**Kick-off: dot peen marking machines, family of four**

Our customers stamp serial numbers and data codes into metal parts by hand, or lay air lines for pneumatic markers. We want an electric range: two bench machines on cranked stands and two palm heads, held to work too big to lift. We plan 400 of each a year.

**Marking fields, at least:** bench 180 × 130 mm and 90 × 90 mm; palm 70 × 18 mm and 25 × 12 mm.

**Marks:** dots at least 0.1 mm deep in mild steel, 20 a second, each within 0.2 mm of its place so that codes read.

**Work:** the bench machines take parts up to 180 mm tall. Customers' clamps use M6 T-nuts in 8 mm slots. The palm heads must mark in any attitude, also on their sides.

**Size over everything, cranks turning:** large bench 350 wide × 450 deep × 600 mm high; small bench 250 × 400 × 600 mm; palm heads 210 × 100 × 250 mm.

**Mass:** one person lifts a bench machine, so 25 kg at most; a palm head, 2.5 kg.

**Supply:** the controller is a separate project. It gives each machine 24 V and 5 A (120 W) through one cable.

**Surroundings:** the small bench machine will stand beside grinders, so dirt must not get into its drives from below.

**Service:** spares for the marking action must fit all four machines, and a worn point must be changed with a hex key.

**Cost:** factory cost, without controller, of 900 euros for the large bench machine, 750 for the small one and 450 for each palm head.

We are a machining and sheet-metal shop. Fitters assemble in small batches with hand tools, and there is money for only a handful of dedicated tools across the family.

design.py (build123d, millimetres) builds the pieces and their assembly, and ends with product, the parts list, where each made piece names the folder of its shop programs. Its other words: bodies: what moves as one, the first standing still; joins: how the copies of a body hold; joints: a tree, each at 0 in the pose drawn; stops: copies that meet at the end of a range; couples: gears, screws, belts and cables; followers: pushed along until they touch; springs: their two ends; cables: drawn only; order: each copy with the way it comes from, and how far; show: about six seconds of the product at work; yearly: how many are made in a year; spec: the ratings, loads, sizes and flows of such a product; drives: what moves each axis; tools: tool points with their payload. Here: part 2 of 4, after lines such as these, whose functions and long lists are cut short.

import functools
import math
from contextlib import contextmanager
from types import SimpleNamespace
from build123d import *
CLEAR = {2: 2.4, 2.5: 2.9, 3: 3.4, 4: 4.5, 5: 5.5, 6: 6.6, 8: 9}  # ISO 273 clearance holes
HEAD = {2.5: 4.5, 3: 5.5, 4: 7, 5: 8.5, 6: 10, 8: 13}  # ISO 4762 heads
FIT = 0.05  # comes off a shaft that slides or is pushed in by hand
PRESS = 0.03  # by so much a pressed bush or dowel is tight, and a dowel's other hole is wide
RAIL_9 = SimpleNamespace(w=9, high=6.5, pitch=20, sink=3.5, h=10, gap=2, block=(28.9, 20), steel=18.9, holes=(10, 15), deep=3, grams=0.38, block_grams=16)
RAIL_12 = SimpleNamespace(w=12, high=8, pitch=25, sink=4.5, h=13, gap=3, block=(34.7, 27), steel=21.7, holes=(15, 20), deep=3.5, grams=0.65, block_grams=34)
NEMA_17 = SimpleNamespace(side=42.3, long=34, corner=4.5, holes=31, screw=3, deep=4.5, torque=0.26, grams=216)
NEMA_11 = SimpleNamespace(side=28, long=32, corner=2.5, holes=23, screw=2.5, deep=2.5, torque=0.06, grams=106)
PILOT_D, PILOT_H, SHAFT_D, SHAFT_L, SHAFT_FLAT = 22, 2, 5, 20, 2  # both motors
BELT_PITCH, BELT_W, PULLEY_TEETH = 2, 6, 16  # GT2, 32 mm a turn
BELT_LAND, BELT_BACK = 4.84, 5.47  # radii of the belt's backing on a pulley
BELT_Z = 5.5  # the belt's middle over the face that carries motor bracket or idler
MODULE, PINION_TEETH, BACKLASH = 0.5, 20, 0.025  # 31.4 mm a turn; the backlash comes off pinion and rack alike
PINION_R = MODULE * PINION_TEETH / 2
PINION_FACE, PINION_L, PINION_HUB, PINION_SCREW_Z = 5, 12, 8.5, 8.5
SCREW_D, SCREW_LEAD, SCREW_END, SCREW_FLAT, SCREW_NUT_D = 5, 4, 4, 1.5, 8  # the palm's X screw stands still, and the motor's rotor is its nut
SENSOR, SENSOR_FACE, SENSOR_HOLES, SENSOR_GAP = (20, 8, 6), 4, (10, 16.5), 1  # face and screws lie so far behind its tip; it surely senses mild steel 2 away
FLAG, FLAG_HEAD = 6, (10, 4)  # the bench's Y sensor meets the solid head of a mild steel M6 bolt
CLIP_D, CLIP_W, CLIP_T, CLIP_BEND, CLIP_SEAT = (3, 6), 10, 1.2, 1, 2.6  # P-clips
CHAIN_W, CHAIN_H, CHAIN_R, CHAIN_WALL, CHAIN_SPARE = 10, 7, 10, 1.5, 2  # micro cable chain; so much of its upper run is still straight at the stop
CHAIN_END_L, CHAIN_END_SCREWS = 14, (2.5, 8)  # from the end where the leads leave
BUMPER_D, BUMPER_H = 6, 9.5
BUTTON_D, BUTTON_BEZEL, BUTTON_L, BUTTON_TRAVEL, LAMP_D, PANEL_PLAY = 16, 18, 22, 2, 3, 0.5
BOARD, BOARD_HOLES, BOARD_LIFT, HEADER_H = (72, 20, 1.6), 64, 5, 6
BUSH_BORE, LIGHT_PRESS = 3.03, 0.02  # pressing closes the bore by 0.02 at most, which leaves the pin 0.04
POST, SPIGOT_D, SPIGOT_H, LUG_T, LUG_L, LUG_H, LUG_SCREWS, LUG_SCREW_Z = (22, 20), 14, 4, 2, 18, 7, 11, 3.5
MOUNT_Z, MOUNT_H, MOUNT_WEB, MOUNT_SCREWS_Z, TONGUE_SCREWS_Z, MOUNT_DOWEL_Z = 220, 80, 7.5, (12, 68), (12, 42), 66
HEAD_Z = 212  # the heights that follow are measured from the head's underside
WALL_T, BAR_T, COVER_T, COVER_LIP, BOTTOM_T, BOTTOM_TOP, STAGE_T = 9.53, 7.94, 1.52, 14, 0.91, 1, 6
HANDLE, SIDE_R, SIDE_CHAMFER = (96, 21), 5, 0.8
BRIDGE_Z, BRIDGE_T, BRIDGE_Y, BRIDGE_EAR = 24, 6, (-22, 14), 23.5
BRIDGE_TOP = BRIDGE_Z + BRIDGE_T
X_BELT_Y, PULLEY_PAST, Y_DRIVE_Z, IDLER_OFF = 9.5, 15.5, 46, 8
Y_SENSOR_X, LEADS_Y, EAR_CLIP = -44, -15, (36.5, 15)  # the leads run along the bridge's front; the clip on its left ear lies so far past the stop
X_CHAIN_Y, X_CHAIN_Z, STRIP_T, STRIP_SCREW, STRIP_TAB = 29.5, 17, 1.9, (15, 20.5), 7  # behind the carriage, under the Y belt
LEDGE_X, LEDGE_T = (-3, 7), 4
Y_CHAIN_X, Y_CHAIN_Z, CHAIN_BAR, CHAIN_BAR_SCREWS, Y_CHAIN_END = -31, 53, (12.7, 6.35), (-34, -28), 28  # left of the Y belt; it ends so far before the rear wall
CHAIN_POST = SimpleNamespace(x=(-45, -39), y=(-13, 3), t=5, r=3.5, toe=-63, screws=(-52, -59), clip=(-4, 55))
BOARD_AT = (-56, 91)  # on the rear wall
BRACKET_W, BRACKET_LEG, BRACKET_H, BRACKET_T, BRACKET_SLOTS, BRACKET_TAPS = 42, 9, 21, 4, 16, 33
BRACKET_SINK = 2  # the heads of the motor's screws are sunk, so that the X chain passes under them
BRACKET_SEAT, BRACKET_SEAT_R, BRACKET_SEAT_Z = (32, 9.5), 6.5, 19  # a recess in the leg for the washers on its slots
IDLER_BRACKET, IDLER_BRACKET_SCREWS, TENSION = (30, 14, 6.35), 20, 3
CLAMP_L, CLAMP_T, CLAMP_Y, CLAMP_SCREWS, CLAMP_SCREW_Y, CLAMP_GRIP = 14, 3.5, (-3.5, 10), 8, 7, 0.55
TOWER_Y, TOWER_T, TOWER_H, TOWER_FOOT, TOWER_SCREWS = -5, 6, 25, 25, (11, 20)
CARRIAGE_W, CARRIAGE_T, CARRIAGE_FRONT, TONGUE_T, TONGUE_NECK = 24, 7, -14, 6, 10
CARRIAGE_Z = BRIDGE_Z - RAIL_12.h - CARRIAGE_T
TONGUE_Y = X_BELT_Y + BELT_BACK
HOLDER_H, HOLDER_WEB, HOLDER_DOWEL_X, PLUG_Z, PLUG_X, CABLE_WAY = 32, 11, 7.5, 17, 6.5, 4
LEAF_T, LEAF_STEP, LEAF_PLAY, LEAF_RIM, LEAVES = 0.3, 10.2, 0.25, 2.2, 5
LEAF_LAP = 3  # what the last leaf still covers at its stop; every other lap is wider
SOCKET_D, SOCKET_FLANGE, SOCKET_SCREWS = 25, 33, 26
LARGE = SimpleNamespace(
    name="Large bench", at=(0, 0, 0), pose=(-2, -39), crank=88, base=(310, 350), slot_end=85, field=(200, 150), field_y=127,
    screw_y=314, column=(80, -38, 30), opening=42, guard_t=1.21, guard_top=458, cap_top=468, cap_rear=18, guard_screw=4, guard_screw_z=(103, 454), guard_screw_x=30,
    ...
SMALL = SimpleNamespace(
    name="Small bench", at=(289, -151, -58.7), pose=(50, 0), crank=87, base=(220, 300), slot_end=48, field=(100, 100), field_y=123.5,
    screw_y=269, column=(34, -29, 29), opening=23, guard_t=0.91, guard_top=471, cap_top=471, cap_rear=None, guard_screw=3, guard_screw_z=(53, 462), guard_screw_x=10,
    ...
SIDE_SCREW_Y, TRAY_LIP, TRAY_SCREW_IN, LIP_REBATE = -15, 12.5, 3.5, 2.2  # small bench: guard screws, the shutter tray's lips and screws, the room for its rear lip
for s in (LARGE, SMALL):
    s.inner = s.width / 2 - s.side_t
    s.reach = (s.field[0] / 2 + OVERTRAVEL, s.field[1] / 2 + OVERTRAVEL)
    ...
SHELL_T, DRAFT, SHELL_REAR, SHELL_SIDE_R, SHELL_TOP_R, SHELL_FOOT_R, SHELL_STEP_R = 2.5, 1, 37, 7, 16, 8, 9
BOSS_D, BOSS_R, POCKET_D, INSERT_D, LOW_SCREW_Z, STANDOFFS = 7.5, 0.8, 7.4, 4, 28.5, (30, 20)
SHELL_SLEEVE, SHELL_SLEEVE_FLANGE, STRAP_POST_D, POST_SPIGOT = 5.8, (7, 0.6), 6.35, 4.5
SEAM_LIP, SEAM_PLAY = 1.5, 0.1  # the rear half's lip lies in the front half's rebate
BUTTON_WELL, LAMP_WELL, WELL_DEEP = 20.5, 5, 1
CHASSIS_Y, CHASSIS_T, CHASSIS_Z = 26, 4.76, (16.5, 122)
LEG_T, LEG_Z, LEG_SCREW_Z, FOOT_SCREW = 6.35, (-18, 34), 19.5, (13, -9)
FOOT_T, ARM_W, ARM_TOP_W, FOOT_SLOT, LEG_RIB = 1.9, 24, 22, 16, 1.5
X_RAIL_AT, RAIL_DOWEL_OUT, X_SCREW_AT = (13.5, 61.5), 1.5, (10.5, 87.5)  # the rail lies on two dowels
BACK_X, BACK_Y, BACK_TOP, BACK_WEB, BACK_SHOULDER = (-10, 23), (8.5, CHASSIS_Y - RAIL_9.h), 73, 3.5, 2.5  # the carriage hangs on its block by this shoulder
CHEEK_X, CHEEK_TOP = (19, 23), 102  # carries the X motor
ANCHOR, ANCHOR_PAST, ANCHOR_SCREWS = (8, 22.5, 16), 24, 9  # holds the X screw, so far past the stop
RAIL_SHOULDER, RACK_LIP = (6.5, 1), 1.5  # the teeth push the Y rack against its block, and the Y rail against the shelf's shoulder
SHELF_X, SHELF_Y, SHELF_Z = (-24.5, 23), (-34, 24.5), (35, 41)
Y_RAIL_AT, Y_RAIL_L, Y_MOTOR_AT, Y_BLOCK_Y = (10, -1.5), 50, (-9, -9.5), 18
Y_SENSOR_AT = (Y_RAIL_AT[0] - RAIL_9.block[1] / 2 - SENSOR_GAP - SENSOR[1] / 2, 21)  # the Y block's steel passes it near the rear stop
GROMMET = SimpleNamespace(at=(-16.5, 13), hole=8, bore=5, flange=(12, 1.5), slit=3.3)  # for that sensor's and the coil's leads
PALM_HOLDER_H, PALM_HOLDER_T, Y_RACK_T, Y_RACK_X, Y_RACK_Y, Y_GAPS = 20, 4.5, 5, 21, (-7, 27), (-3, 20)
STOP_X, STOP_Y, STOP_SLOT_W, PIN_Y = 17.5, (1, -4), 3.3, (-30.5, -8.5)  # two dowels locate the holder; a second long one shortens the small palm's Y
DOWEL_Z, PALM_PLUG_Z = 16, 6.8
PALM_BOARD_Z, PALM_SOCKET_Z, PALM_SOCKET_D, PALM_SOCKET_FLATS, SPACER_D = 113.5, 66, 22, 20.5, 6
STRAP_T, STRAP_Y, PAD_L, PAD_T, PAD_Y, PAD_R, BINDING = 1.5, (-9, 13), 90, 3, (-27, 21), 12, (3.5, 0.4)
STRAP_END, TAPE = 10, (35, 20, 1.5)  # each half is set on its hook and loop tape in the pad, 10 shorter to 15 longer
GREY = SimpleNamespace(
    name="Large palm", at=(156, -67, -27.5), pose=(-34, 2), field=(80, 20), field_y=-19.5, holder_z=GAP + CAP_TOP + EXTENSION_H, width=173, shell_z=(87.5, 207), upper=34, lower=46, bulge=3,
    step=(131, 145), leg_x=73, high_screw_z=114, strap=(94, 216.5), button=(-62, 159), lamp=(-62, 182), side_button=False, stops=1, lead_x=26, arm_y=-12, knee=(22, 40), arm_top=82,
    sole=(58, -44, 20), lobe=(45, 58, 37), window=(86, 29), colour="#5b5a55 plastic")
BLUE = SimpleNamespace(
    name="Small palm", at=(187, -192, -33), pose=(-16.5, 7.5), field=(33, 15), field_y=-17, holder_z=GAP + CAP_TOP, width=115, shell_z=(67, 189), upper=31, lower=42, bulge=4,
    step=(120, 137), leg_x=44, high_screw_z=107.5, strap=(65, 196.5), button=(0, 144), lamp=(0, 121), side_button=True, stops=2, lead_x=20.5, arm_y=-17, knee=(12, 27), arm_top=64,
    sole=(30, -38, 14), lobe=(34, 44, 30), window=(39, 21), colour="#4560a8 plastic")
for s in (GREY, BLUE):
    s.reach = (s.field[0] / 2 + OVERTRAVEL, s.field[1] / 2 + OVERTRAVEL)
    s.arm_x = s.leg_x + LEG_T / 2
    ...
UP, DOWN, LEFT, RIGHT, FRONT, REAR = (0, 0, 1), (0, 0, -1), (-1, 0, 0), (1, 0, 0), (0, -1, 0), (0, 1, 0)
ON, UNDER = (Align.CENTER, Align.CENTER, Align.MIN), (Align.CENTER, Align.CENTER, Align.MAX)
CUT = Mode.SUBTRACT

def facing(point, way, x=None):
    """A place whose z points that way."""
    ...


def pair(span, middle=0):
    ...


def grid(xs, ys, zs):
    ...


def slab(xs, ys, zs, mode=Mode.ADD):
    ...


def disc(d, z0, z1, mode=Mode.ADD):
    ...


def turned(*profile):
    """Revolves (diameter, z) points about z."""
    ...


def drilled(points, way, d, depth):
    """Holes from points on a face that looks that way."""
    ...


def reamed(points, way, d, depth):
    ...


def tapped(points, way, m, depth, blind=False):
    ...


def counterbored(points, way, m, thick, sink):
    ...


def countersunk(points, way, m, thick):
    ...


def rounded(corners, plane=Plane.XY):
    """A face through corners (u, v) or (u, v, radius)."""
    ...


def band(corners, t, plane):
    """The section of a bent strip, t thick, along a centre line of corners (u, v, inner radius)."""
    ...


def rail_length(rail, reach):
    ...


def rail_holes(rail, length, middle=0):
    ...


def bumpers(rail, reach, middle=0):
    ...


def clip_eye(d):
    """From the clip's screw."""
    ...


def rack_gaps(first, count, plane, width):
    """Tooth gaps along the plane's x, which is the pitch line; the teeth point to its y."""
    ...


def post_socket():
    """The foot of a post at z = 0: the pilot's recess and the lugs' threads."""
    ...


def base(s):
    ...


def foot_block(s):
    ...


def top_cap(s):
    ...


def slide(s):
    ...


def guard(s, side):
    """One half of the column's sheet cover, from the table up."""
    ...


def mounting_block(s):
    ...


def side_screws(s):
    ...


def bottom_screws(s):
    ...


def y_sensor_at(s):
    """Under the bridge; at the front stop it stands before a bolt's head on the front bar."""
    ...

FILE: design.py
def x_sensor_at(s):
    """Under the bridge; the steel of the X block passes it over the last 11 to the left stop."""
    return (SENSOR_FACE - s.reach[0], -RAIL_12.block[1] / 2 - SENSOR_GAP - SENSOR[1] / 2, BRIDGE_Z)


def flag_at(s):
    return (Y_SENSOR_X + SENSOR_FACE, s.front, BRIDGE_Z - SENSOR[2] / 2)


def strip_screws(s, z):
    return grid(pair(2 * (s.reach[0] + STRIP_SCREW[0])), [STRIP_SCREW[1]], [z])


def bridge_clips(s):
    """The places of their screws: the one on the left ear, then those along the front."""
    ear = Pos(-s.reach[0] - EAR_CLIP[0], EAR_CLIP[1], BRIDGE_TOP)
    return [ear] + [Pos(x, LEADS_Y + clip_eye(CLIP_D[0])[0], BRIDGE_TOP) * Rot(Z=-90) for x in s.clips]


def chain_ends(s):
    """Fixed and moving end of the X chain (on bridge and carriage), and of the Y chain (in the head and on the bridge)."""
    return ((Pos(LEDGE_X[0] - s.reach[0], X_CHAIN_Y, X_CHAIN_Z), Pos(LEDGE_X[0], X_CHAIN_Y, X_CHAIN_Z + 2 * CHAIN_R)),
            (Pos(Y_CHAIN_X, s.rear - Y_CHAIN_END, Y_CHAIN_Z) * Rot(Z=-90), Pos(Y_CHAIN_X, CHAIN_POST.y[1], Y_CHAIN_Z + 2 * CHAIN_R) * Rot(Z=-90)))


def chain_end_screws(place, z=0):
    return [(place * Pos(x, 0, z)).position for x in CHAIN_END_SCREWS]


def chain_bar_screw(k, y):
    """In the front (0) or rear (1) end of the Y chain's bar."""
    return (CHAIN_BAR_SCREWS[k], y, Y_CHAIN_Z - CHAIN_BAR[1] / 2)


def x_bumpers(s):
    return grid(pair(2 * s.reach[0] + CLAMP_L + BUMPER_D), [TONGUE_Y + TONGUE_T - 1], [BRIDGE_TOP])


def side_plate(s, side):
    """Its inner face lies at x = 0."""
    way, out = (LEFT if side < 0 else RIGHT), side * s.side_t
    with BuildPart() as plate:
        with BuildSketch(Plane.YZ):
            Polygon(*s.outline, align=None)
            fillet(vertices(), SIDE_R)
            with Locations(s.handle):
                SlotOverall(*HANDLE, mode=CUT)
        extrude(amount=out)
        chamfer([e for f in plate.faces().filter_by(Axis.X) for e in f.edges()], SIDE_CHAMFER)
        countersunk([(out, y, z) for y, z in side_screws(s)], way, 4, s.side_t)
        if side < 0:
            drilled([(out, *s.button)], way, BUTTON_D + PANEL_PLAY, s.side_t)
            drilled([(out, *s.button)], way, BUTTON_BEZEL + 0.5, 1)
            drilled([(out, *s.lamp)], way, LAMP_D, s.side_t)
            drilled([(0, *s.lamp)], RIGHT, 5, s.side_t - 3.5)
    return plate.part


def rear_wall(s):
    with BuildPart() as wall:
        slab(pair(2 * s.inner), (s.rear, s.back), (BOTTOM_TOP, s.cover[3] - 2 * COVER_T - 0.5))
        for way in (LEFT, RIGHT):
            tapped(grid([way[0] * s.inner], [s.rear + WALL_T / 2], s.rear_screws), way, 4, 12, blind=True)
        counterbored(grid(s.stage_screws, [s.back], [s.stage_top - STAGE_T / 2]) + [chain_bar_screw(1, s.back)], REAR, 3, WALL_T, 3.5)
        tapped(grid(pair(BOARD_HOLES, BOARD_AT[0]), [s.rear], [BOARD_AT[1]]), FRONT, 3, 6.5, blind=True)
        counterbored(grid(pair(BRACKET_TAPS), [s.back], [Y_DRIVE_Z + BRACKET_LEG]), REAR, 4, WALL_T, 4.5)
        tapped(grid(pair(s.mount_screws), [s.back], [MOUNT_Z - HEAD_Z + z for z in MOUNT_SCREWS_Z]), REAR, 5, WALL_T)
        reamed([(0, s.back, MOUNT_Z - HEAD_Z + MOUNT_DOWEL_Z)], REAR, 5 + PRESS, WALL_T)
        drilled([(s.socket[0], s.back, s.socket[1])], REAR, SOCKET_D, WALL_T)
        tapped(grid(pair(SOCKET_SCREWS, s.socket[0]), [s.back], pair(SOCKET_SCREWS, s.socket[1])) + s.lip_screws, REAR, 3, WALL_T)
        if not s.shutter:
            tapped(grid(s.bottom_screws, [s.rear + WALL_T / 2], [BOTTOM_TOP]), DOWN, 3, 8, blind=True)
    return wall.part


def front_bar(s):
    face = s.front - BAR_T
    with BuildPart() as bar:
        slab(pair(2 * s.inner), (face, s.front), (s.bar_z, s.bar_top))
        for way in (LEFT, RIGHT):
            tapped(grid([way[0] * s.inner], [s.front - BAR_T / 2], s.front_screws), way, 4, 12, blind=True)
        counterbored(grid(s.stage_screws, [face], [s.stage_top - STAGE_T / 2]) + [chain_bar_screw(0, face)], FRONT, 3, BAR_T, 3.5)
        counterbored(grid(pair(IDLER_BRACKET_SCREWS), [face], [Y_DRIVE_Z - IDLER_BRACKET[2] / 2]), FRONT, 3, BAR_T, 3.5)
        tapped([flag_at(s)], REAR, FLAG, BAR_T)
        if not s.shutter:
            tapped(grid(s.bottom_screws, [s.front - BAR_T / 2], [s.bar_z]), DOWN, 3, 8, blind=True)
    return bar.part


def stage_plate(s):
    top, x = s.stage_top, s.reach[0] + RAIL_12.block[0] / 2 + 1.5
    with BuildPart() as plate:
        slab(pair(2 * s.inner - 1), (s.front, s.rear), (top - STAGE_T, top))
        y0, y1 = s.field_y - s.reach[1] + CARRIAGE_FRONT - 1, s.field_y + s.reach[1] + TONGUE_Y + TONGUE_T + 6
        extrude(rounded([(-x, y0, 4), (x, y0, 4), (x, y1, 4), (-x, y1, 4)]), top, dir=UP, mode=CUT)
        along = rail_holes(s.y_rail, rail_length(s.y_rail, s.reach[1]), s.field_y) + list(bumpers(s.y_rail, s.reach[1], s.field_y))
        tapped(grid(pair(2 * s.y_rail_x), along, [top]), UP, 3, STAGE_T)
        if s.shutter:
            tapped([(u, v, top) for u, v, _ in bottom_screws(s)], UP, 3, STAGE_T)
        for y, way in ((s.front, FRONT), (s.rear, REAR)):
            tapped(grid(s.stage_screws, [y], [top - STAGE_T / 2]), way, 3, 8.5, blind=True)
    return plate.part


def bridge(s):
    """y = 0 lies over the pin."""
    end, notch = s.inner - 0.4, s.reach[0] + TONGUE_NECK / 2 + 2
    half = [(end, BRIDGE_Y[0], 2), (end, BRIDGE_EAR, 2), (notch, BRIDGE_EAR, 1), (notch, BRIDGE_Y[1], 2.5)]
    with BuildPart() as plate:
        extrude(rounded(half + [(-u, *rest) for u, *rest in reversed(half)], Plane.XY.offset(BRIDGE_Z)), BRIDGE_T, dir=UP)
        for x in pair(2 * s.y_rail_x):
            counterbored(grid(pair(s.y_rail.holes[1], x), pair(s.y_rail.holes[0]), [BRIDGE_TOP]), UP, 3, BRIDGE_T, s.y_rail.deep + 0.5)
        sensors = [(x + way * hole, y, BRIDGE_TOP) for (x, y, _), way in ((x_sensor_at(s), -1), (y_sensor_at(s), 1)) for hole in SENSOR_HOLES]
        chains = strip_screws(s, BRIDGE_TOP) + grid(CHAIN_POST.screws, [sum(CHAIN_POST.y) / 2], [BRIDGE_TOP])
        tapped(grid(rail_holes(RAIL_12, rail_length(RAIL_12, s.reach[0])), [0], [BRIDGE_TOP]) + grid([BELT_BACK + x for x in TOWER_SCREWS], [TOWER_Y], [BRIDGE_TOP]) + x_bumpers(s)
               + [(-s.pulley_x, X_BELT_Y, BRIDGE_TOP), *sensors, *chains], UP, 3, BRIDGE_T)
        tapped(grid(pair(BRACKET_SLOTS, s.pulley_x), [X_BELT_Y - (BRACKET_W + BRACKET_LEG) / 2], [BRIDGE_TOP]) + [clip.position for clip in bridge_clips(s)], UP, 4, BRIDGE_T)
    return plate.part


def chain_strip(s):
    """Hangs under the bridge's ears, and carries the X chain."""
    middle, front, rear = s.reach[0] + STRIP_SCREW[0], *pair(CHAIN_W, X_CHAIN_Y)
    inside, outside = pair(STRIP_TAB, middle)
    half = [(inside, front, 1.5), (inside, STRIP_SCREW[1] - STRIP_TAB / 2, 3), (outside, STRIP_SCREW[1] - STRIP_TAB / 2, 3), (outside, rear, 2)]
    with BuildPart() as strip:
        extrude(rounded(half + [(-u, *rest) for u, *rest in reversed(half)], Plane.XY.offset(X_CHAIN_Z)), STRIP_T, dir=DOWN)
        drilled(strip_screws(s, X_CHAIN_Z), UP, CLEAR[3], STRIP_T)
        tapped(chain_end_screws(chain_ends(s)[0][0]), UP, 2, STRIP_T)
    return strip.part


def chain_bar(s):
    """Spans the head, and carries the Y chain."""
    with BuildPart() as bar:
        slab(pair(CHAIN_BAR[0], Y_CHAIN_X), (s.front, s.rear), (Y_CHAIN_Z - CHAIN_BAR[1], Y_CHAIN_Z))
        tapped([chain_bar_screw(0, s.front)], FRONT, 3, 8.5, blind=True)
        tapped([chain_bar_screw(1, s.rear)], REAR, 3, 8.5, blind=True)
        tapped(chain_end_screws(chain_ends(s)[1][0]), UP, 2, CHAIN_BAR[1])
    return bar.part


def make_chain_post():
    p, top, tip = CHAIN_POST, Y_CHAIN_Z + 2 * CHAIN_R, Y_CHAIN_X + CHAIN_W / 2
    (left, right), sole = p.x, BRIDGE_TOP + p.t
    outline = [(p.toe, BRIDGE_TOP), (right, BRIDGE_TOP), (right, top - p.t, p.r), (tip, top - p.t), (tip, top), (left, top), (left, sole, p.r), (p.toe, sole)]
    with BuildPart() as post:
        extrude(rounded(outline, Plane.XZ.offset(-p.y[0])), p.y[1] - p.y[0], dir=REAR)
        drilled(grid(p.screws, [sum(p.y) / 2], [sole]), UP, CLEAR[3], p.t)
        tapped([(left, *p.clip)], LEFT, 4, right - left)
        tapped(chain_end_screws(chain_ends(SMALL)[1][1]), UP, 2, p.t)
    return post.part


def cover(s):
    front, shoulder, kink, top = s.cover
    t, y, rear = COVER_T, front + COVER_T / 2, s.back + COVER_T / 2
    start = [(y, 6)] if s.shutter else [(s.front + 1, BOTTOM_TOP + t / 2), (y, BOTTOM_TOP + t / 2, t)]
    with BuildPart() as sheet:
        extrude(band([*start, (y, shoulder - t / 2, t), (kink, top - t / 2, t), (rear, top - t / 2, t), (rear, top - COVER_LIP)], t, Plane.YZ), s.inner - 0.2, both=True)
        drilled([(u, v + t, w) for u, v, w in s.lip_screws], REAR, CLEAR[3], t)
        if not s.shutter:
            drilled(grid(s.bottom_screws, [s.front - BAR_T / 2], [BOTTOM_TOP]), DOWN, CLEAR[3], t)
    return sheet.part


def window(s, travel):
    """The opening that lets the holder go so far."""
    return [POST[k] + 2 * (travel[k] + LEAF_PLAY) for k in (0, 1)]


def bottom_plate(s):
    t = BOTTOM_T
    with BuildPart() as plate:
        if s.shutter:
            front, rear = s.cover[0] - t / 2 - 0.1, s.back + 1.5 * t
            extrude(band([(front, TRAY_LIP), (front, t / 2, t), (rear, t / 2, t), (rear, TRAY_LIP)], t, Plane.YZ), s.inner - 0.2, both=True)
        else:
            slab(pair(2 * s.inner - 0.4), (s.cover[0] + 2, s.back), (0, t))
        with BuildSketch():
            with Locations((0, s.field_y)):
                RectangleRounded(*window(s, [r + (0 if s.shutter else 2) for r in s.reach]), 0.5)
        extrude(amount=t, mode=CUT)
        drilled(bottom_screws(s), DOWN, CLEAR[3], t)
    return plate.part


def shutter_room():
    """From the middle of the field: to the tray's spacers, and to its front lip and the rear wall alike."""
    return SMALL.inner - TRAY_SCREW_IN - SPACER_D / 2, SMALL.rear - SMALL.field_y


def shutter_size(k):
    """Half of stage k over its rims; each stage goes one step in the one below."""
    return [room + LEAF_T - k * (LEAF_STEP + LEAF_T) for room in shutter_room()]


def shutter_window(kx, ky):
    """The opening that leaves the holder the steps that follow these stages."""
    with BuildSketch() as opening:
        RectangleRounded(*window(SMALL, [(LEAVES - k) * LEAF_STEP for k in (kx, ky)]), 0.5)
    extrude(opening.sketch, LEAF_T, mode=CUT)


def leaf_section(half, plane):
    t, u = LEAF_T, half - LEAF_T / 2
    return band([(-u, LEAF_RIM), (-u, t / 2, t), (u, t / 2, t), (u, LEAF_RIM)], t, plane)


def shutter_leaf(k):
    """Goes in X, between the rims of the slider below. Its own rims guide the slider on it, and stop the next leaf."""
    room = shutter_room()[1]
    front, rear = (room - BOTTOM_T, room - LEAF_PLAY) if k == 1 else [shutter_size(k - 1)[1] - 2 * LEAF_T] * 2
    with BuildPart() as leaf:
        extrude(leaf_section(shutter_size(k)[0], Plane.XZ.offset(front)), front + rear, dir=REAR)
        shutter_window(k, k - 1)
    return leaf.part


def shutter_slider(k):
    """Goes in Y, between the rims of leaf k. Its own rims guide the next leaf, and stop the next slider; the top one needs none."""
    x, y = shutter_size(k)[0] - 2 * LEAF_T, shutter_size(k)[1]
    with BuildPart() as slider:
        if k < LEAVES - 1:
            extrude(leaf_section(y, Plane.YZ), x, both=True)
        else:
            slab(pair(2 * x), pair(2 * y), (0, LEAF_T))
        shutter_window(k, k)
    return slider.part


def make_motor_bracket():
    half, leg = BRACKET_W / 2, -BRACKET_W / 2 - BRACKET_LEG
    with BuildPart() as bracket:
        slab(pair(BRACKET_W), (leg, half), (BRACKET_H - BRACKET_T, BRACKET_H))
        slab(pair(BRACKET_W), (leg, -half), (0, BRACKET_H))
        reamed([(0, 0, BRACKET_H)], UP, PILOT_D, BRACKET_T)
        counterbored(grid(pair(NEMA_17.holes), pair(NEMA_17.holes), [BRACKET_H - BRACKET_T]), DOWN, 3, BRACKET_T, BRACKET_SINK)
        with BuildSketch():  # on the bridge these slots tension the belt
            with Locations(*[(x, leg + BRACKET_LEG / 2) for x in pair(BRACKET_SLOTS)]):
                SlotCenterToCenter(TENSION, 5)
        extrude(amount=BRACKET_H, mode=CUT)
        with BuildSketch(Plane.XY.offset(BRACKET_SEAT_Z)):
            with Locations((0, leg)):
                RectangleRounded(BRACKET_SEAT[0], 2 * BRACKET_SEAT[1], BRACKET_SEAT_R)
        extrude(amount=BRACKET_H - BRACKET_SEAT_Z, mode=CUT)
        tapped(grid(pair(BRACKET_TAPS), [leg], [BRACKET_LEG]), FRONT, 4, BRACKET_LEG)
    return bracket.part


def make_idler_bracket():
    wide, deep, thick = IDLER_BRACKET
    with BuildPart() as bracket:
        with BuildSketch():
            Rectangle(wide, deep, align=(Align.CENTER, Align.MIN))
            with Locations((0, IDLER_OFF)):
                SlotCenterToCenter(TENSION, CLEAR[3], rotation=90, mode=CUT)
        extrude(amount=-thick)
        tapped(grid(pair(IDLER_BRACKET_SCREWS), [0], [-thick / 2]), FRONT, 3, 9, blind=True)
    return bracket.part


def make_belt_clamp():
    with BuildPart() as clamp:
        slab(pair(CLAMP_L), CLAMP_Y, (0, CLAMP_T))
        slab(pair(CLAMP_L), (CLAMP_Y[0], -CLAMP_Y[0]), (0, CLAMP_GRIP), CUT)
        with BuildSketch():  # grooves for six of the belt's teeth
            with Locations((0, -1)):
                with GridLocations(BELT_PITCH, 1, 6, 1):
                    SlotOverall(9, 1.3, rotation=90)
        extrude(amount=CLAMP_GRIP + 0.75, mode=CUT)
        drilled(grid(pair(CLAMP_SCREWS), [CLAMP_SCREW_Y], [0]), DOWN, CLEAR[2.5], CLAMP_T)
    return clamp.part


def make_belt_tower():
    with BuildPart() as tower:
        slab((0, TOWER_T), pair(CLAMP_L), (0, TOWER_H))
        slab((0, TOWER_FOOT), pair(CLAMP_L), (0, TOWER_T))
        drilled(grid(TOWER_SCREWS, [0], [TOWER_T]), UP, CLEAR[3], TOWER_T)
        tapped(grid([0], pair(CLAMP_SCREWS), [Y_DRIVE_Z + BELT_Z - CLAMP_SCREW_Y - BRIDGE_TOP]), LEFT, 2.5, TOWER_T)
    return tower.part


def make_bench_carriage():
    belt = BRIDGE_TOP + BELT_Z - CARRIAGE_Z
    rear, head = TONGUE_Y + TONGUE_T, BRIDGE_TOP + 1 - CARRIAGE_Z
    half = [(CARRIAGE_W / 2, 0), (CARRIAGE_W / 2, CARRIAGE_T), (TONGUE_NECK / 2, CARRIAGE_T, 2.5), (TONGUE_NECK / 2, head - 3, 2.5), (CLAMP_L / 2, head + 1), (CLAMP_L / 2, belt + CLAMP_Y[1])]
    with BuildPart() as carriage:
        extrude(rounded(half + [(-u, *rest) for u, *rest in reversed(half)], Plane.XZ.offset(-rear)), rear - CARRIAGE_FRONT, dir=FRONT)
        slab(pair(CARRIAGE_W), (CARRIAGE_FRONT, TONGUE_Y), (CARRIAGE_T, 2 * belt), CUT)
        counterbored(grid(pair(RAIL_12.holes[0]), pair(RAIL_12.holes[1]), [0]), DOWN, 3, CARRIAGE_T, CARRIAGE_T - 3)
        tapped([(0, 0, 0)], DOWN, 4, CARRIAGE_T)
        reamed([(HOLDER_DOWEL_X, 0, 0)], DOWN, 3 + PRESS, CARRIAGE_T)
        with BuildSketch():  # the coil's cable way
            with Locations((0, rear)):
                SlotOverall(2 * (rear - POST[1] / 2 + CABLE_WAY), CABLE_WAY, rotation=90)
        extrude(amount=CARRIAGE_T - 2, mode=CUT)
        tapped(grid(pair(CLAMP_SCREWS), [TONGUE_Y], [belt + CLAMP_SCREW_Y]), FRONT, 2.5, TONGUE_T)
        end = Pos(0, 0, -CARRIAGE_Z) * chain_ends(SMALL)[0][1]
        slab(LEDGE_X, (rear, X_CHAIN_Y + CHAIN_W / 2), (end.position.Z - LEDGE_T, end.position.Z))  # for the X chain
        tapped(chain_end_screws(end), UP, 2, LEDGE_T)
    return carriage.part


def make_bench_holder():
    with BuildPart() as holder:
        slab(pair(POST[0]), pair(POST[1]), (0, HOLDER_H))
        chamfer(holder.edges().filter_by(Axis.Z), 0.5)
        post_socket()
        counterbored([(0, 0, 0)], DOWN, 4, HOLDER_H, HOLDER_H - HOLDER_WEB)
        reamed([(HOLDER_DOWEL_X, 0, HOLDER_H)], UP, 3 - PRESS, 6)
        drilled([(HOLDER_DOWEL_X, 0, HOLDER_H)], UP, 2.8, 6.8)
        with BuildSketch(Plane((0, POST[1] / 2, HOLDER_H), x_dir=UP, z_dir=REAR)):  # the coil's cable way
            SlotOverall(2 * HOLDER_H - 16, CABLE_WAY)
        extrude(amount=-CABLE_WAY, mode=CUT)
        tapped([(-POST[0] / 2, 0, PLUG_Z)], LEFT, 3, 9)
        tapped([(PLUG_X, POST[1] / 2, PLUG_Z)], REAR, 3, 6, blind=True)
    return holder.part


def make_junction_board():
    with BuildPart() as board:
        with BuildSketch():
            RectangleRounded(*BOARD[:2], 1.5)
            with GridLocations(BOARD_HOLES, 1, 2, 1):
                Circle(1.6, mode=CUT)
        extrude(amount=BOARD[2])
    return board.part


# ---------------------------------------------------------------- palm heads
@functools.cache
def shell_form(name, side, inset):
    """The solid form of the front (-1) or rear (1) half, less inset all round; it runs 2 past the seam."""
    s = GREY if name == GREY.name else BLUE
    slope, half, low, top = math.tan(math.radians(DRAFT)), s.width / 2 - inset, s.shell_z[0] + inset, s.shell_z[1] - inset
    deep, far = (SHELL_REAR if side > 0 else s.upper) - inset, 60
    with BuildPart() as form:
        slab(pair(s.width + 10), (-2 * side, deep * side), (low - 5, top + 5))
        if side < 0:  # the bulged lower front, under a sloping step
            with BuildPart() as belly:
                r = (s.width / 2) ** 2 / (2 * s.bulge)
                with BuildSketch(Plane.XY.offset(low - 5)):
                    with Locations((0, r - s.lower)):
                        Circle(r - inset)
                    Rectangle(s.width + 10, far, align=(Align.CENTER, Align.MAX), mode=Mode.INTERSECT)
                extrude(amount=top - low)
                rise = (s.step[1] - s.step[0]) / (s.lower - s.upper)
                start = s.step[1] - inset * math.hypot(1, rise)
                extrude(rounded([(5 - s.upper, start + 5 * rise), (-far, start - (far - s.upper) * rise), (-far, top + 9), (5, top + 9), (5, start + 5 * rise)], Plane.YZ), s.width, both=True, mode=CUT)
        ends = (-2 * side, far * side)
        extrude(rounded([(y, low + slope * y * side) for y in ends] + [(y, top - slope * y * side) for y in reversed(ends)], Plane.YZ), s.width, both=True, mode=Mode.INTERSECT)
        extrude(rounded([(half - slope * y * side, y) for y in ends] + [(slope * y * side - half, y) for y in reversed(ends)]), 2 * top, both=True, mode=Mode.INTERSECT)
        across = lambda: [e for e in form.edges() if e.bounding_box().size.X > half and e.center().Y * side > 10]
        edges = sorted(across(), key=lambda e: e.center().Z)
        radii = [SHELL_FOOT_R - inset, SHELL_STEP_R - inset, SHELL_STEP_R + inset, SHELL_TOP_R - inset] if side < 0 else [SHELL_FOOT_R - inset, SHELL_TOP_R - 5 - inset]
        for point, radius in zip([e.center() for e in edges], radii):
            fillet(min(across(), key=lambda e: (e.center() - point).length), radius)
        flanks = form.faces().sort_by(Axis.X)
        fillet([e for f in (flanks[0], flanks[-1]) for e in f.edges() if e.center().Y * side > 0], SHELL_SIDE_R - inset)
    return form.part


def seam_lip(s, side):
    """The rear half's lip or the front half's rebate: over the top, and on each side under socket and lamp."""
    (low, top), more = s.shell_z, (0 if side > 0 else SEAM_PLAY)
    with BuildSketch(Plane.XZ) as ring:
        with Locations((0, (low + top) / 2)):
            for inset, mode in ((SHELL_T / 2 + SEAM_PLAY - more, Mode.ADD), (SHELL_T - SEAM_PLAY + 5 * more, CUT)):
                RectangleRounded(s.width - 2 * inset, top - low - 2 * inset, SHELL_SIDE_R - inset, mode=mode)
        for z0, z1 in ((0, low + SHELL_SIDE_R + 1), (s.holder_z + PALM_SOCKET_Z - 16, s.strap_z + 5)):
            with Locations((0, (z0 + z1) / 2)):
                Rectangle(2 * s.width, z1 - z0 - 6 * more, mode=CUT)
    return extrude(ring.sketch, SEAM_LIP + 2 * more, dir=FRONT, mode=Mode.PRIVATE)


def shell_half(s, side):
    """The wall of one half, with the notches that it has at the seam."""
    slope = math.tan(math.radians(DRAFT))
    with BuildPart() as shell:
        add(shell_form(s.name, side, 0))
        slab(pair(2 * s.width), (0, -5 * side), (0, 300), CUT)
        add(shell_form(s.name, side, SHELL_T), mode=CUT)
        add(seam_lip(s, side), mode=Mode.ADD if side > 0 else CUT)
        x, deep = (s.arm_x + FOOT_T + 1, CHASSIS_Y + 1.5) if side > 0 else (s.reach[0] + Y_RACK_X + 0.5, POST[1] / 2 + 1 + s.reach[1] - s.field_y)
        mouth = [(x + slope * deep, -side), (x, deep * side, 1), (-x, deep * side, 1), (-x - slope * deep, -side)]
        extrude(rounded(mouth, Plane.XY.offset(s.shell_z[0] - 1)), 9, dir=UP, mode=CUT)
        low, high, end = s.strap_z - STRAP_T / 2 - 0.2, s.strap_z + 1.5 * STRAP_T + 0.4, STRAP_Y[side > 0] + 0.3 * side
        for x in pair(s.width - 4):  # the strap's slots
            extrude(rounded([(-side, low - 0.3), (end, low), (end, high), (-side, high + 0.3)], Plane.YZ.offset(x)), 3, both=True, mode=CUT)
        with BuildSketch(Plane((s.width / 2 + 1, 0, s.holder_z + PALM_SOCKET_Z), x_dir=REAR, z_dir=RIGHT)):  # its flats keep the socket from turning
            Circle((PALM_SOCKET_D + PANEL_PLAY) / 2)
            Rectangle(2 * PALM_SOCKET_D, PALM_SOCKET_FLATS + 0.3, mode=Mode.INTERSECT)
        extrude(amount=-5, mode=CUT)
        if s.side_button:
            drilled([(-s.width / 2 - 1, *s.button)], LEFT, BUTTON_D + PANEL_PLAY, 5)
            drilled([(-s.width / 2 - 1, *s.lamp)], LEFT, LAMP_D, 5)
    return shell.part


def boss_roots(s, shell, r, side):
    """The edges where the four bosses meet the wall."""
    near = lambda p: any(math.hypot(p.X - x, p.Z - s.holder_z - z) < r for x, z in s.shell_screws)
    sides = [e for f in shell.faces().filter_by(GeomType.CONE) if near(f.center()) for e in f.edges()]
    seats = STANDOFFS if side < 0 else [CHASSIS_Y + CHASSIS_T]
    return [e for e in sides if e.geom_type != GeomType.LINE and all(abs(e.center().Y * side - y) > 0.01 for y in seats)]


def shell_wells(s):
    """Button and lamp lie sunk in the large palm's front."""
    with BuildPart() as wells:
        for (x, z), floor, mouth in ((s.button, BUTTON_WELL - 1, BUTTON_WELL), (s.lamp, LAMP_D + 0.4, LAMP_WELL)):
            with Locations(facing((x, -s.upper, z), FRONT)):
                Cone(floor / 2, mouth / 2, WELL_DEEP, align=UNDER)
    return wells.part


def front_shell(s):
    with BuildPart() as shell:
        add(shell_half(s, -1))
        with BuildPart() as bosses:
            for (x, z), y in zip(s.shell_screws, (STANDOFFS[0],) * 2 + (STANDOFFS[1],) * 2):
                with Locations(facing((x, -y, s.holder_z + z), REAR)):
                    Cone(BOSS_D / 2 + 0.3, BOSS_D / 2, 20, align=UNDER)
            add(shell_form(s.name, -1, SHELL_T / 2), mode=Mode.INTERSECT)
        fillet(boss_roots(s, shell, BOSS_D / 2 + 0.5, -1), BOSS_R)
        for (x, z), y, floor in zip(s.shell_screws, (STANDOFFS[0],) * 2 + (STANDOFFS[1],) * 2, (s.lower - s.bulge * (2 * s.leg_x / s.width) ** 2,) * 2 + (s.upper,) * 2):
            drilled([(x, -y, s.holder_z + z)], REAR, INSERT_D, 5.2)
            with Locations(facing((x, -y, s.holder_z + z), REAR)):
                Cone(INSERT_D / 2 - 0.3, INSERT_D / 2 - 0.1, floor - SHELL_T - y + 0.2, align=UNDER, mode=CUT)
        if not s.side_button:
            drilled([(s.button[0], -s.upper, s.button[1])], FRONT, BUTTON_D + PANEL_PLAY, SHELL_T)
            drilled([(s.lamp[0], -s.upper, s.lamp[1])], FRONT, LAMP_D, SHELL_T)
            add(shell_wells(s), mode=CUT)
    return shell.part


def shell_pockets(s):
    """The screw heads' pockets in the rear shell."""
    with BuildPart() as pockets:
        with Locations(*[facing((x, CHASSIS_Y + CHASSIS_T + SHELL_T, s.holder_z + z), REAR) for x, z in s.shell_screws]):
            Cone(POCKET_D / 2, POCKET_D / 2 + 0.2, 6, align=ON)
    return pockets.part


def rear_shell(s):
    seat = CHASSIS_Y + CHASSIS_T
    with BuildPart() as shell:
        add(shell_half(s, 1))
        with Locations(*[facing((x, seat, s.holder_z + z), REAR) for x, z in s.shell_screws]):
            Cone(POCKET_D / 2 + 1.8, POCKET_D / 2 + 2, SHELL_REAR - seat - 1.5, align=ON)
        fillet(boss_roots(s, shell, POCKET_D / 2 + 2.2, 1), BOSS_R)
        add(shell_pockets(s), mode=CUT)
        drilled([(x, seat, s.holder_z + z) for x, z in s.shell_screws], FRONT, SHELL_SLEEVE - FIT, SHELL_T)
    return shell.part


def make_shell_sleeve():
    flange, thick = SHELL_SLEEVE_FLANGE
    with BuildPart() as sleeve:  # as long as the shell's floor is thick, so that the screw clamps metal only
        turned((3.2, 0), (SHELL_SLEEVE - 0.3, 0), (SHELL_SLEEVE, 0.4), (SHELL_SLEEVE, SHELL_T), (flange, SHELL_T), (flange, SHELL_T + thick), (3.2, SHELL_T + thick))
    return sleeve.part


def make_strap_post():
    spigot, end = POST_SPIGOT + LIGHT_PRESS, CHASSIS_Y + CHASSIS_T - 0.3
    with BuildPart() as post:  # pressed into the chassis up to its shoulder
        turned((3.2, 0), (STRAP_POST_D - 1, 0), (STRAP_POST_D, 0.5), (STRAP_POST_D, CHASSIS_Y), (spigot, CHASSIS_Y), (spigot, end - 0.5), (spigot - 0.4, end), (3.2, end))
    return post.part


def rail_dowels(s):
    return grid(pair(rail_length(RAIL_9, s.reach[0]) - 10, X_RAIL_AT[0]), [CHASSIS_Y], [X_RAIL_AT[1] - (RAIL_9.w + 3) / 2])


def anchor_screws(s, y):
    return grid([s.anchor_x + ANCHOR[0] / 2], [y], pair(ANCHOR_SCREWS, X_SCREW_AT[1]))


def chassis(s):
    x, front = s.leg_x + 8, CHASSIS_Y
    with BuildPart() as plate:
        extrude(rounded([(-x, CHASSIS_Z[0], 5), (x, CHASSIS_Z[0], 5), (x, CHASSIS_Z[1], 7), (-x, CHASSIS_Z[1], 7)], Plane.XZ.offset(-front)), CHASSIS_T, dir=REAR)
        drilled(grid(pair(2 * s.leg_x), [front], [LOW_SCREW_Z, LEG_SCREW_Z]) + anchor_screws(s, front), FRONT, CLEAR[3], CHASSIS_T)
        drilled(grid(pair(2 * s.leg_x), [front], [s.high_screw_z]), FRONT, POST_SPIGOT, CHASSIS_T)
        drilled(rail_dowels(s), FRONT, 3 - PRESS, CHASSIS_T)
        along = rail_holes(RAIL_9, rail_length(RAIL_9, s.reach[0]), X_RAIL_AT[0]) + list(bumpers(RAIL_9, s.reach[0], X_RAIL_AT[0]))
        tapped(grid(along, [front], [X_RAIL_AT[1]]) + grid(pair(BOARD_HOLES), [front], [PALM_BOARD_Z]) + [(s.sensor_at[0] - hole, front, s.sensor_at[2]) for hole in SENSOR_HOLES], FRONT, 3, CHASSIS_T)
    return plate.part

def make_lead_screw_anchor():
    """The X screw's shoulder lies at the origin; the block finds its height on the screw before it is tightened."""
    (wide, deep, high), sole = ANCHOR, CHASSIS_Y - X_SCREW_AT[0]
    with BuildPart() as anchor:
        slab((0, wide), (sole - deep, sole), pair(high))
        drilled([(0, 0, 0)], LEFT, SCREW_END, wide)
        tapped([(wide / 2, sole - deep, 0)], FRONT, 3, deep - sole)
        tapped(grid([wide / 2], [sole], pair(ANCHOR_SCREWS)), REAR, 3, 6.5, blind=True)
    return anchor.part


def make_y_rack():
    """Lies between holder and rail block; y = 0 is over the pin."""
    pitch_x, block = Y_MOTOR_AT[0] + PINION_R, Y_RAIL_AT[0] - RAIL_9.block[1] / 2
    with BuildPart() as rack:
        slab((pitch_x - MODULE, Y_RACK_X), Y_RACK_Y, (0, Y_RACK_T))
        slab((block - RACK_LIP, block), Y_RACK_Y, (Y_RACK_T, Y_RACK_T + RACK_LIP))
        rack_gaps(Y_GAPS[0] * math.pi * MODULE, Y_GAPS[1], Plane((pitch_x, 0, 0), x_dir=REAR, z_dir=UP), Y_RACK_T)
        drilled(grid(pair(RAIL_9.holes[1], Y_RAIL_AT[0]), pair(RAIL_9.holes[0], Y_BLOCK_Y), [Y_RACK_T]), UP, CLEAR[3], Y_RACK_T)
        reamed(grid([STOP_X], STOP_Y, [Y_RACK_T]), UP, 3 - PRESS, Y_RACK_T)
    return rack.part


def make_pinion():
    """A tooth points along x, in line with the set screw."""
    base, root, tip = PINION_R * math.cos(math.radians(20)), PINION_R - 1.25 * MODULE, PINION_R + MODULE
    involute = lambda r: math.tan(a := math.acos(min(base / r, 1))) - a
    half = lambda r: (math.pi * MODULE / 4 - BACKLASH / 2) / PINION_R + involute(PINION_R) - involute(r)
    spot = lambda r, angle: (r * math.cos(angle), r * math.sin(angle))
    with BuildPart() as pinion:
        with BuildSketch():
            with BuildLine():
                for k in range(PINION_TEETH):
                    a, b = (2 * math.pi * n / PINION_TEETH for n in (k, k + 1))
                    Line(*[spot(r, a - half(r)) for r in (root, base)])
                    ThreePointArc(*[spot(r, a - half(r)) for r in (base, PINION_R, tip)])
                    Line(spot(tip, a - half(tip)), spot(tip, a + half(tip)))
                    ThreePointArc(*[spot(r, a + half(r)) for r in (tip, PINION_R, base)])
                    Line(*[spot(r, a + half(r)) for r in (base, root)])
                    Line(spot(root, a + half(root)), spot(root, b - half(root)))
            make_face()
        extrude(amount=PINION_FACE)
        disc(PINION_HUB, PINION_FACE, PINION_L)
        reamed([(0, 0, PINION_L)], UP, SHAFT_D, PINION_L)
        tapped([(PINION_HUB / 2, 0, PINION_SCREW_Z)], RIGHT, 3, PINION_HUB / 2)
    return pinion.part


def x_motor_screws(x):
    return grid([x], pair(NEMA_11.holes, X_SCREW_AT[0]), pair(NEMA_11.holes, X_SCREW_AT[1]))


def make_palm_carriage():
    thick, shelf, cheek = (b - a for a, b in (BACK_Y, SHELF_Z, CHEEK_X))
    rail, under = Y_RAIL_AT[0] + RAIL_9.w / 2, SHELF_Z[0] - RAIL_SHOULDER[1]
    with BuildPart() as carriage:
        slab(SHELF_X, SHELF_Y, SHELF_Z)
        slab((rail, rail + RAIL_SHOULDER[0]), SHELF_Y, (under, SHELF_Z[0]))
        slab(BACK_X, BACK_Y, (SHELF_Z[0], BACK_TOP))
        slab(BACK_X, (BACK_Y[1], BACK_Y[1] + BACK_SHOULDER), (X_RAIL_AT[1] + RAIL_9.block[1] / 2, BACK_TOP))
        slab(CHEEK_X, pair(NEMA_11.side, X_SCREW_AT[0]), (BACK_TOP, CHEEK_TOP))
        reamed([(CHEEK_X[0], *X_SCREW_AT)], LEFT, PILOT_D, cheek)
        drilled(x_motor_screws(CHEEK_X[0]), LEFT, CLEAR[2.5], cheek)
        counterbored(grid(pair(RAIL_9.holes[0], X_RAIL_AT[0]), [BACK_Y[0]], pair(RAIL_9.holes[1], X_RAIL_AT[1])), FRONT, 3, thick, thick - BACK_WEB)
        drilled([(*Y_MOTOR_AT, SHELF_Z[0])], DOWN, PILOT_D, shelf)
        counterbored(grid(pair(NEMA_11.holes, Y_MOTOR_AT[0]), pair(NEMA_11.holes, Y_MOTOR_AT[1]), [SHELF_Z[0]]), DOWN, 2.5, shelf, 3)
        front, rear = [(Y_SENSOR_AT[0], Y_SENSOR_AT[1] - hole, SHELF_Z[0]) for hole in reversed(SENSOR_HOLES)]
        tapped(grid([Y_RAIL_AT[0]], rail_holes(RAIL_9, Y_RAIL_L, Y_RAIL_AT[1]), [SHELF_Z[0]]) + [front], DOWN, 3, shelf)
        tapped([rear], DOWN, 3, shelf, blind=True)
        drilled([(*GROMMET.at, SHELF_Z[0])], DOWN, GROMMET.hole, shelf)
        slab((SHELF_X[0], GROMMET.at[0]), pair(GROMMET.slit, GROMMET.at[1]), SHELF_Z, CUT)  # the leads are laid in from the side, with their plugs on
        with BuildSketch(Plane.XY.offset(under)):  # its ends stop the Y axis
            with Locations((STOP_X, sum(PIN_Y) / 2 + STOP_Y[0])):
                SlotOverall(PIN_Y[1] - PIN_Y[0] + 3, STOP_SLOT_W, rotation=90)
        extrude(amount=SHELF_Z[1] - under, mode=CUT)
    return carriage.part


def make_palm_holder():
    with BuildPart() as holder:
        slab(pair(POST[0]), pair(POST[1]), (0, PALM_HOLDER_H))
        slab((-POST[0] / 2, Y_RACK_X), (-POST[1] / 2, Y_RACK_Y[1]), (PALM_HOLDER_H - PALM_HOLDER_T, PALM_HOLDER_H))
        post_socket()
        drilled(grid(pair(RAIL_9.holes[1], Y_RAIL_AT[0]), pair(RAIL_9.holes[0], Y_BLOCK_Y), [PALM_HOLDER_H]), UP, CLEAR[3], PALM_HOLDER_T)
        reamed(grid([STOP_X], STOP_Y, [PALM_HOLDER_H]), UP, 3 + PRESS, PALM_HOLDER_T)
        tapped([(0, POST[1] / 2, PALM_PLUG_Z)], REAR, 3, 6, blind=True)
    return holder.part


def make_leg():
    """Its channel keeps the foot's arm from swinging on its screw; both edges are tapped, so that it fits either side."""
    with BuildPart() as leg:
        slab((-LEG_T / 2, LEG_T / 2 + LEG_RIB), (0, CHASSIS_Y), LEG_Z)
        slab((LEG_T / 2, LEG_T), pair(ARM_TOP_W + 0.4, FOOT_SCREW[0]), LEG_Z, CUT)
        drilled([(0, CHASSIS_Y, LOW_SCREW_Z)], REAR, CLEAR[3], CHASSIS_Y)
        for y, way in ((0, FRONT), (CHASSIS_Y, REAR)):
            tapped([(0, y, LEG_SCREW_Z)], way, 3, 7, blind=True)
        tapped([(LEG_T / 2, *FOOT_SCREW)], RIGHT, 4, LEG_T)
    return leg.part


def window_foot(s):
    t, x, near, far = FOOT_T, s.arm_x, s.arm_y, s.arm_y + ARM_W
    wide, front, rear = s.sole
    inside, outside, lobe = s.lobe
    edge, up = x - t, pair(ARM_TOP_W, FOOT_SCREW[0])
    half = [(wide, front, min(8, wide / 10)), (wide, near, 2), (edge, near), (edge, far), (outside, far, 1), (outside, lobe, 4), (inside, lobe, 4), (inside, rear, 2)]
    arm = [(near, 2 * t), (far, 2 * t), (far, s.knee[0], 6), (up[1], s.knee[1], 6), (up[1], s.arm_top, 3), (up[0], s.arm_top, 3), (up[0], s.knee[1], 6), (near, s.knee[0], 6)]
    with BuildPart() as foot:
        extrude(rounded(half + [(-u, *rest) for u, *rest in reversed(half)]), t, dir=UP)
        extrude(band([(-x - t / 2, 3 * t), (-x - t / 2, t / 2, t), (x + t / 2, t / 2, t), (x + t / 2, 3 * t)], t, Plane.XZ.offset(-near)), ARM_W, dir=REAR)
        for way in (LEFT, RIGHT):
            extrude(rounded(arm, Plane.YZ.offset(way[0] * x)), t, dir=way)
            with BuildSketch(Plane((way[0] * x, FOOT_SCREW[0], s.holder_z + FOOT_SCREW[1]), x_dir=UP, z_dir=way)):  # sets the pin's gap
                SlotCenterToCenter(FOOT_SLOT - 2, CLEAR[4])
            extrude(amount=t, mode=CUT)
        with BuildSketch():
            with Locations((0, s.field_y)):
                RectangleRounded(*s.window, 2)
        extrude(amount=t, mode=CUT)
    return foot.part


def strap(s):
    """The right half: it loops round a post inside the shell, and ends in the pad."""
    t, low, high = STRAP_T, s.strap_z, s.strap_z + STRAP_POST_D + STRAP_T
    inside, tail = s.leg_x - (STRAP_POST_D + t) / 2, low + t + 0.1
    line = [(s.width / 2, tail), (s.leg_x + 2 + high - tail, tail, t), (s.leg_x + 2, high, t), (inside, high, 2), (inside, low, 2), (s.strap[0], low, 6.5), (*s.strap, 19), (STRAP_END, s.strap[1])]
    with BuildPart() as web:  # its tail is sewn to the strap under it; the seam is left out
        extrude(band(line, t, Plane.XZ.offset(-STRAP_Y[0])), STRAP_Y[1] - STRAP_Y[0], dir=REAR)
    return web.part


def pad_form(out, thicker):
    """The pad, with its edges so much farther out and each face so much thicker."""
    t, y = PAD_T, PAD_Y[1] - PAD_T / 2
    with BuildPart() as pad:
        extrude(band([(PAD_Y[0] - out, -t / 2), (y, -t / 2, t - thicker), (y, 2.5 * t, t - thicker), (PAD_Y[0] + 3 - out, 2.5 * t)], t + 2 * thicker, Plane.YZ), PAD_L / 2 + out, both=True)
        fillet([e for e in pad.edges().filter_by(Axis.Z) if e.center().Y < 0], PAD_R + out)
    return pad.part


def make_strap_pad():
    """Folded round the strap's ends, whose tapes lie on z = 0."""
    return pad_form(0, 0)


def make_pad_binding():
    wide, thick = BINDING
    with BuildPart() as binding:
        add(pad_form(thick, thick))
        add(pad_form(-wide, 2 * thick), mode=CUT)
        add(pad_form(0, 0), mode=CUT)
    return binding.part


def make_strap_tape():
    with BuildPart() as tape:  # hook side and loop side, closed
        Box(*TAPE, align=(Align.MIN, Align.CENTER, Align.MIN))
    return tape.part


# ---------------------------------------------------------------- the pieces that come in sizes
def make_large_bench_base():
    return base(LARGE)


def make_large_bench_foot_block():
    return foot_block(LARGE)


def make_large_bench_top_cap():
    return top_cap(LARGE)


def make_large_bench_slide():
    return slide(LARGE)


def make_large_bench_left_guard():
    return guard(LARGE, -1)


def make_large_bench_right_guard():
    return guard(LARGE, 1)


def make_large_bench_mounting_block():
    return mounting_block(LARGE)


def make_large_bench_left_plate():
    return side_plate(LARGE, -1)


def make_large_bench_right_plate():
    return side_plate(LARGE, 1)


def make_large_bench_rear_wall():
    return rear_wall(LARGE)


def make_large_bench_front_bar():
    return front_bar(LARGE)


def make_large_bench_stage_plate():
    return stage_plate(LARGE)


def make_large_bench_bridge():
    return bridge(LARGE)


def make_large_bench_chain_strip():
    return chain_strip(LARGE)


def make_large_bench_chain_bar():
    return chain_bar(LARGE)


def make_large_bench_cover():
    return cover(LARGE)


def make_large_bench_bottom_plate():
    return bottom_plate(LARGE)


def make_small_bench_base():
    return base(SMALL)


def make_small_bench_foot_block():
    return foot_block(SMALL)


def make_small_bench_top_cap():
    return top_cap(SMALL)


def make_small_bench_slide():
    return slide(SMALL)


def make_small_bench_left_guard():
    return guard(SMALL, -1)


def make_small_bench_right_guard():
    return guard(SMALL, 1)


def make_small_bench_mounting_block():
    return mounting_block(SMALL)


def make_small_bench_left_plate():
    return side_plate(SMALL, -1)


def make_small_bench_right_plate():
    return side_plate(SMALL, 1)


def make_small_bench_rear_wall():
    return rear_wall(SMALL)


def make_small_bench_front_bar():
    return front_bar(SMALL)


def make_small_bench_stage_plate():
    return stage_plate(SMALL)


def make_small_bench_bridge():
    return bridge(SMALL)


def make_small_bench_chain_strip():
    return chain_strip(SMALL)


def make_small_bench_chain_bar():
    return chain_bar(SMALL)


def make_small_bench_cover():
    return cover(SMALL)


def make_small_bench_bottom_plate():
    return bottom_plate(SMALL)


def make_shutter_leaf_a():
    return shutter_leaf(1)


def make_shutter_leaf_b():
    return shutter_leaf(2)


def make_shutter_leaf_c():
    return shutter_leaf(3)


def make_shutter_leaf_d():
    return shutter_leaf(4)


def make_shutter_leaf_e():
    """Clamped to the holder, over the last window."""
    with BuildPart() as leaf:
        with BuildSketch():
            RectangleRounded(*window(SMALL, [2 * LEAF_STEP + LEAF_LAP] * 2), 3)
        extrude(amount=LEAF_T)
        drilled([(0, 0, 0)], DOWN, CLEAR[4], LEAF_T)
        drilled([(HOLDER_DOWEL_X, 0, 0), (0, (POST[1] - CABLE_WAY) / 2, 0)], DOWN, CLEAR[3], LEAF_T)
    return leaf.part


def make_shutter_slider_a():
    return shutter_slider(1)


def make_shutter_slider_b():
    return shutter_slider(2)


def make_shutter_slider_c():
    return shutter_slider(3)


def make_shutter_slider_d():
    return shutter_slider(4)


def make_large_palm_front_shell():
    return front_shell(GREY)


def make_large_palm_rear_shell():
    return rear_shell(GREY)


def make_large_palm_chassis():
    return chassis(GREY)


def make_large_palm_foot():
    return window_foot(GREY)


def make_large_palm_strap():
    return strap(GREY)


def make_small_palm_front_shell():
    return front_shell(BLUE)


def make_small_palm_rear_shell():
    return rear_shell(BLUE)


def make_small_palm_chassis():
    return chassis(BLUE)


def make_small_palm_foot():
    return window_foot(BLUE)


def make_small_palm_strap():
    return strap(BLUE)


# ---------------------------------------------------------------- putting together
PLACES, BODIES = {}, {"frame": []}
JOINS, JOINTS, STOPS, COUPLES, FOLLOWERS, SPRINGS, DRIVES, TOOLS, CABLES, ORDER = ([] for _ in range(10))
HERE = Location()


class Fitter:
    """Sets one machine's pieces in place, and notes their bodies, joints and order."""

    def __init__(self, s):
        self.s, self.steps, self.home = s, ORDER, Pos(*s.at[:2]) * Rot(Z=s.at[2])
        self.on("frame")

    def named(self, word):
        return word if word == "frame" else f"{self.s.name} {word}"

    def on(self, body, place=HERE):
        """What follows belongs to this body and is measured from this place."""
        self.body, self.frame = self.named(body), self.home * place

    def point(self, point, place=HERE):
        return [round(v, 4) for v in (self.frame * place * Pos(point)).position]

    def way(self, way, place=HERE):
        return [round(v, 6) for v in (self.frame * place * Pos(way)).position - (self.frame * place).position]

    def copies(self, name, places, body=None):
        have = PLACES.setdefault(name, [])
        names = [f"{name}-{len(have) + k + 1}" for k in range(len(places))]
        have += [self.frame * place for place in places]
        BODIES.setdefault(self.named(body) if body else self.body, []).extend(names)
        return names

    def step(self, names, way, travel, **more):
        self.steps.append({"put": names, **({"from": self.way(way), "travel": travel} if self.steps else {}), **more})
        return names[0] if len(names) == 1 else names

    def put(self, name, places=HERE, way=UP, travel=40, body=None, **more):
        return self.step(self.copies(name, places if isinstance(places, list) else [places], body), way, travel, **more)

    def own(self, word, *how):
        """A piece that only this machine has."""
        return self.put(self.named(word), *how)

    def unit(self, fixed, moving, body, way, travel):
        """The two parts, each (name, place), of a bought unit; the second moves with that body."""
        return self.step(self.copies(fixed[0], [fixed[1]]) + self.copies(moving[0], [moving[1]], body), way, travel)

    def screws(self, m, length, points, way, kind="Screw", body=None, **more):
        return self.put(f"{kind} M{m}x{length}", [facing(p, way) for p in points], way, length + 12, body, **more)

    def belt(self, name, place):
        self.steps.append({"put": self.copies(self.named(name), [place]), "in_place": "threaded"})
        return self.steps[-1]["put"][0]

    @contextmanager
    def group(self, word, way, travel):
        """Built aside, then brought in as one."""
        outer, self.steps, way = self.steps, [], self.way(way)
        yield
        name = self.named(word)
        outer += [{"group": name, "steps": self.steps}, {"put": ["@" + name], **({"from": way, "travel": travel} if outer else {})}]
        self.steps = outer

    def joint(self, name, kind, body, at, axis, **more):
        JOINTS.append({"name": self.named(name), "type": kind, "on": self.body, "moves": self.named(body), "at": self.point(at), "axis": self.way(axis), **more})

    def stops(self, joint, ends, pairs):
        STOPS.extend({"joint": self.named(joint), "at": round(end, 3), "between": list(between)} for end, between in zip(ends, pairs))

    def couple(self, follows, drive, between, **more):
        COUPLES.append({"follows": self.named(follows), "drive": self.named(drive), "between": between, **more})

    def drive(self, joint, by, rating):
        DRIVES.append({"joint": self.named(joint), "by": by, **dict(zip(("rated", "peak", "speed"), rating))})

    def via(self, point, way, place=HERE):
        """A point of a cable."""
        return [self.body, self.point(point, place), self.way(way, place)]


def travel(s, k):
    return [-s.reach[k] - s.pose[k], s.reach[k] - s.pose[k]]


def cable(d, *through, finish="black rubber"):
    CABLES.append({"d": d, "finish": finish, "through": list(through)})


def twin(d, *through, starts=((), ()), finish="black rubber"):
    """Two cores side by side, out and back; each may have first points of its own."""
    for side, start in zip((-1, 1), starts):
        cable(d, *start, *[[body, [round(v + side * share * d, 3) for v, share in zip(point, (0.4, 0.1, 0.3))], way] for body, point, way in through], finish=finish)


def fit_rail(fit, rail, length, place, along, body):
    """A rail with its block, which stands so far along it and is pushed aside for the screws under it."""
    way, holes = tuple(Plane(place).z_dir), rail_holes(rail, length)
    block = fit.unit((f"Rail {rail.w}x{length}", place), (f"Block on rail {rail.w}x{length}", place * Pos(along, 0)), body, way, 30)[1]
    room, seat = rail.block[0] / 2 + HEAD[3], lambda x: (place * Pos(x, 0, rail.high - rail.sink)).position
    fit.screws(3, 8, [seat(x) for x in holes if abs(x - along) >= room], way)
    for x in holes:
        if abs(x - along) < room:
            fit.screws(3, 8, [seat(x)], way, aside={block: fit.way((x - math.copysign(room, x) - along, 0, 0), place)})
    return block


def fit_sensor(fit, place):
    way = tuple(Plane(place).z_dir)
    fit.put("Home sensor", place, way, 20)
    fit.screws(3, 10, [(place * Pos(-x, 0, SENSOR[2])).position for x in SENSOR_HOLES], way)
    return fit.via((-SENSOR[0], 0, SENSOR[2] / 2), LEFT, place)


def fit_clip(fit, d, place, spots, sense=1):
    """Gives each cable's way through its eye."""
    way, eye = tuple(Plane(place).z_dir), Vector(clip_eye(d))
    fit.put(f"Cable clip {d}", place * Pos(eye.X, 0) * Rot(Z=180), way, 20)
    fit.screws(4, 8, [(place * Pos(0, 0, CLIP_SEAT)).position], way)
    return [[fit.via(eye + (u, sense * y, v), (0, sense, 0), place) for y in pair(CLIP_W + 2)] for u, v in spots]


def fit_chain_end(fit, place):
    fit.put("Chain end", place, UP, 20)
    fit.screws(2, 4, chain_end_screws(place, CHAIN_WALL), UP, "Countersunk screw")
    return fit.body, fit.frame * place


def lay_chain(fit, fixed, moving, to_go, spots):
    """Rolls the chain between its ends, of which the moving one has so far to go toward the bend; gives each lead's way through it, from the moving end to the fixed."""
    def way_through(u, v, reach):
        fit.body, fit.frame = moving
        bend, upper = CHAIN_END_L + CHAIN_SPARE + to_go / 2, CHAIN_H / 2 + v
        through = [fit.via((reach, u, upper), RIGHT)]
        fit.body = fixed[0]
        through += [fit.via((bend + x * (CHAIN_R + v), u, CHAIN_H / 2 - CHAIN_R + z * (CHAIN_R + v)), (z, 0, -x)) for x, z in ((0, 1), (1, 0), (0, -1))]
        fit.frame = fixed[1]
        return through + [fit.via((reach, u, CHAIN_H / 2 - v), LEFT)]

    cable(CHAIN_H, *way_through(0, 0, CHAIN_END_L), finish="black plastic")
    return [way_through(u, v, 0) for u, v in spots]
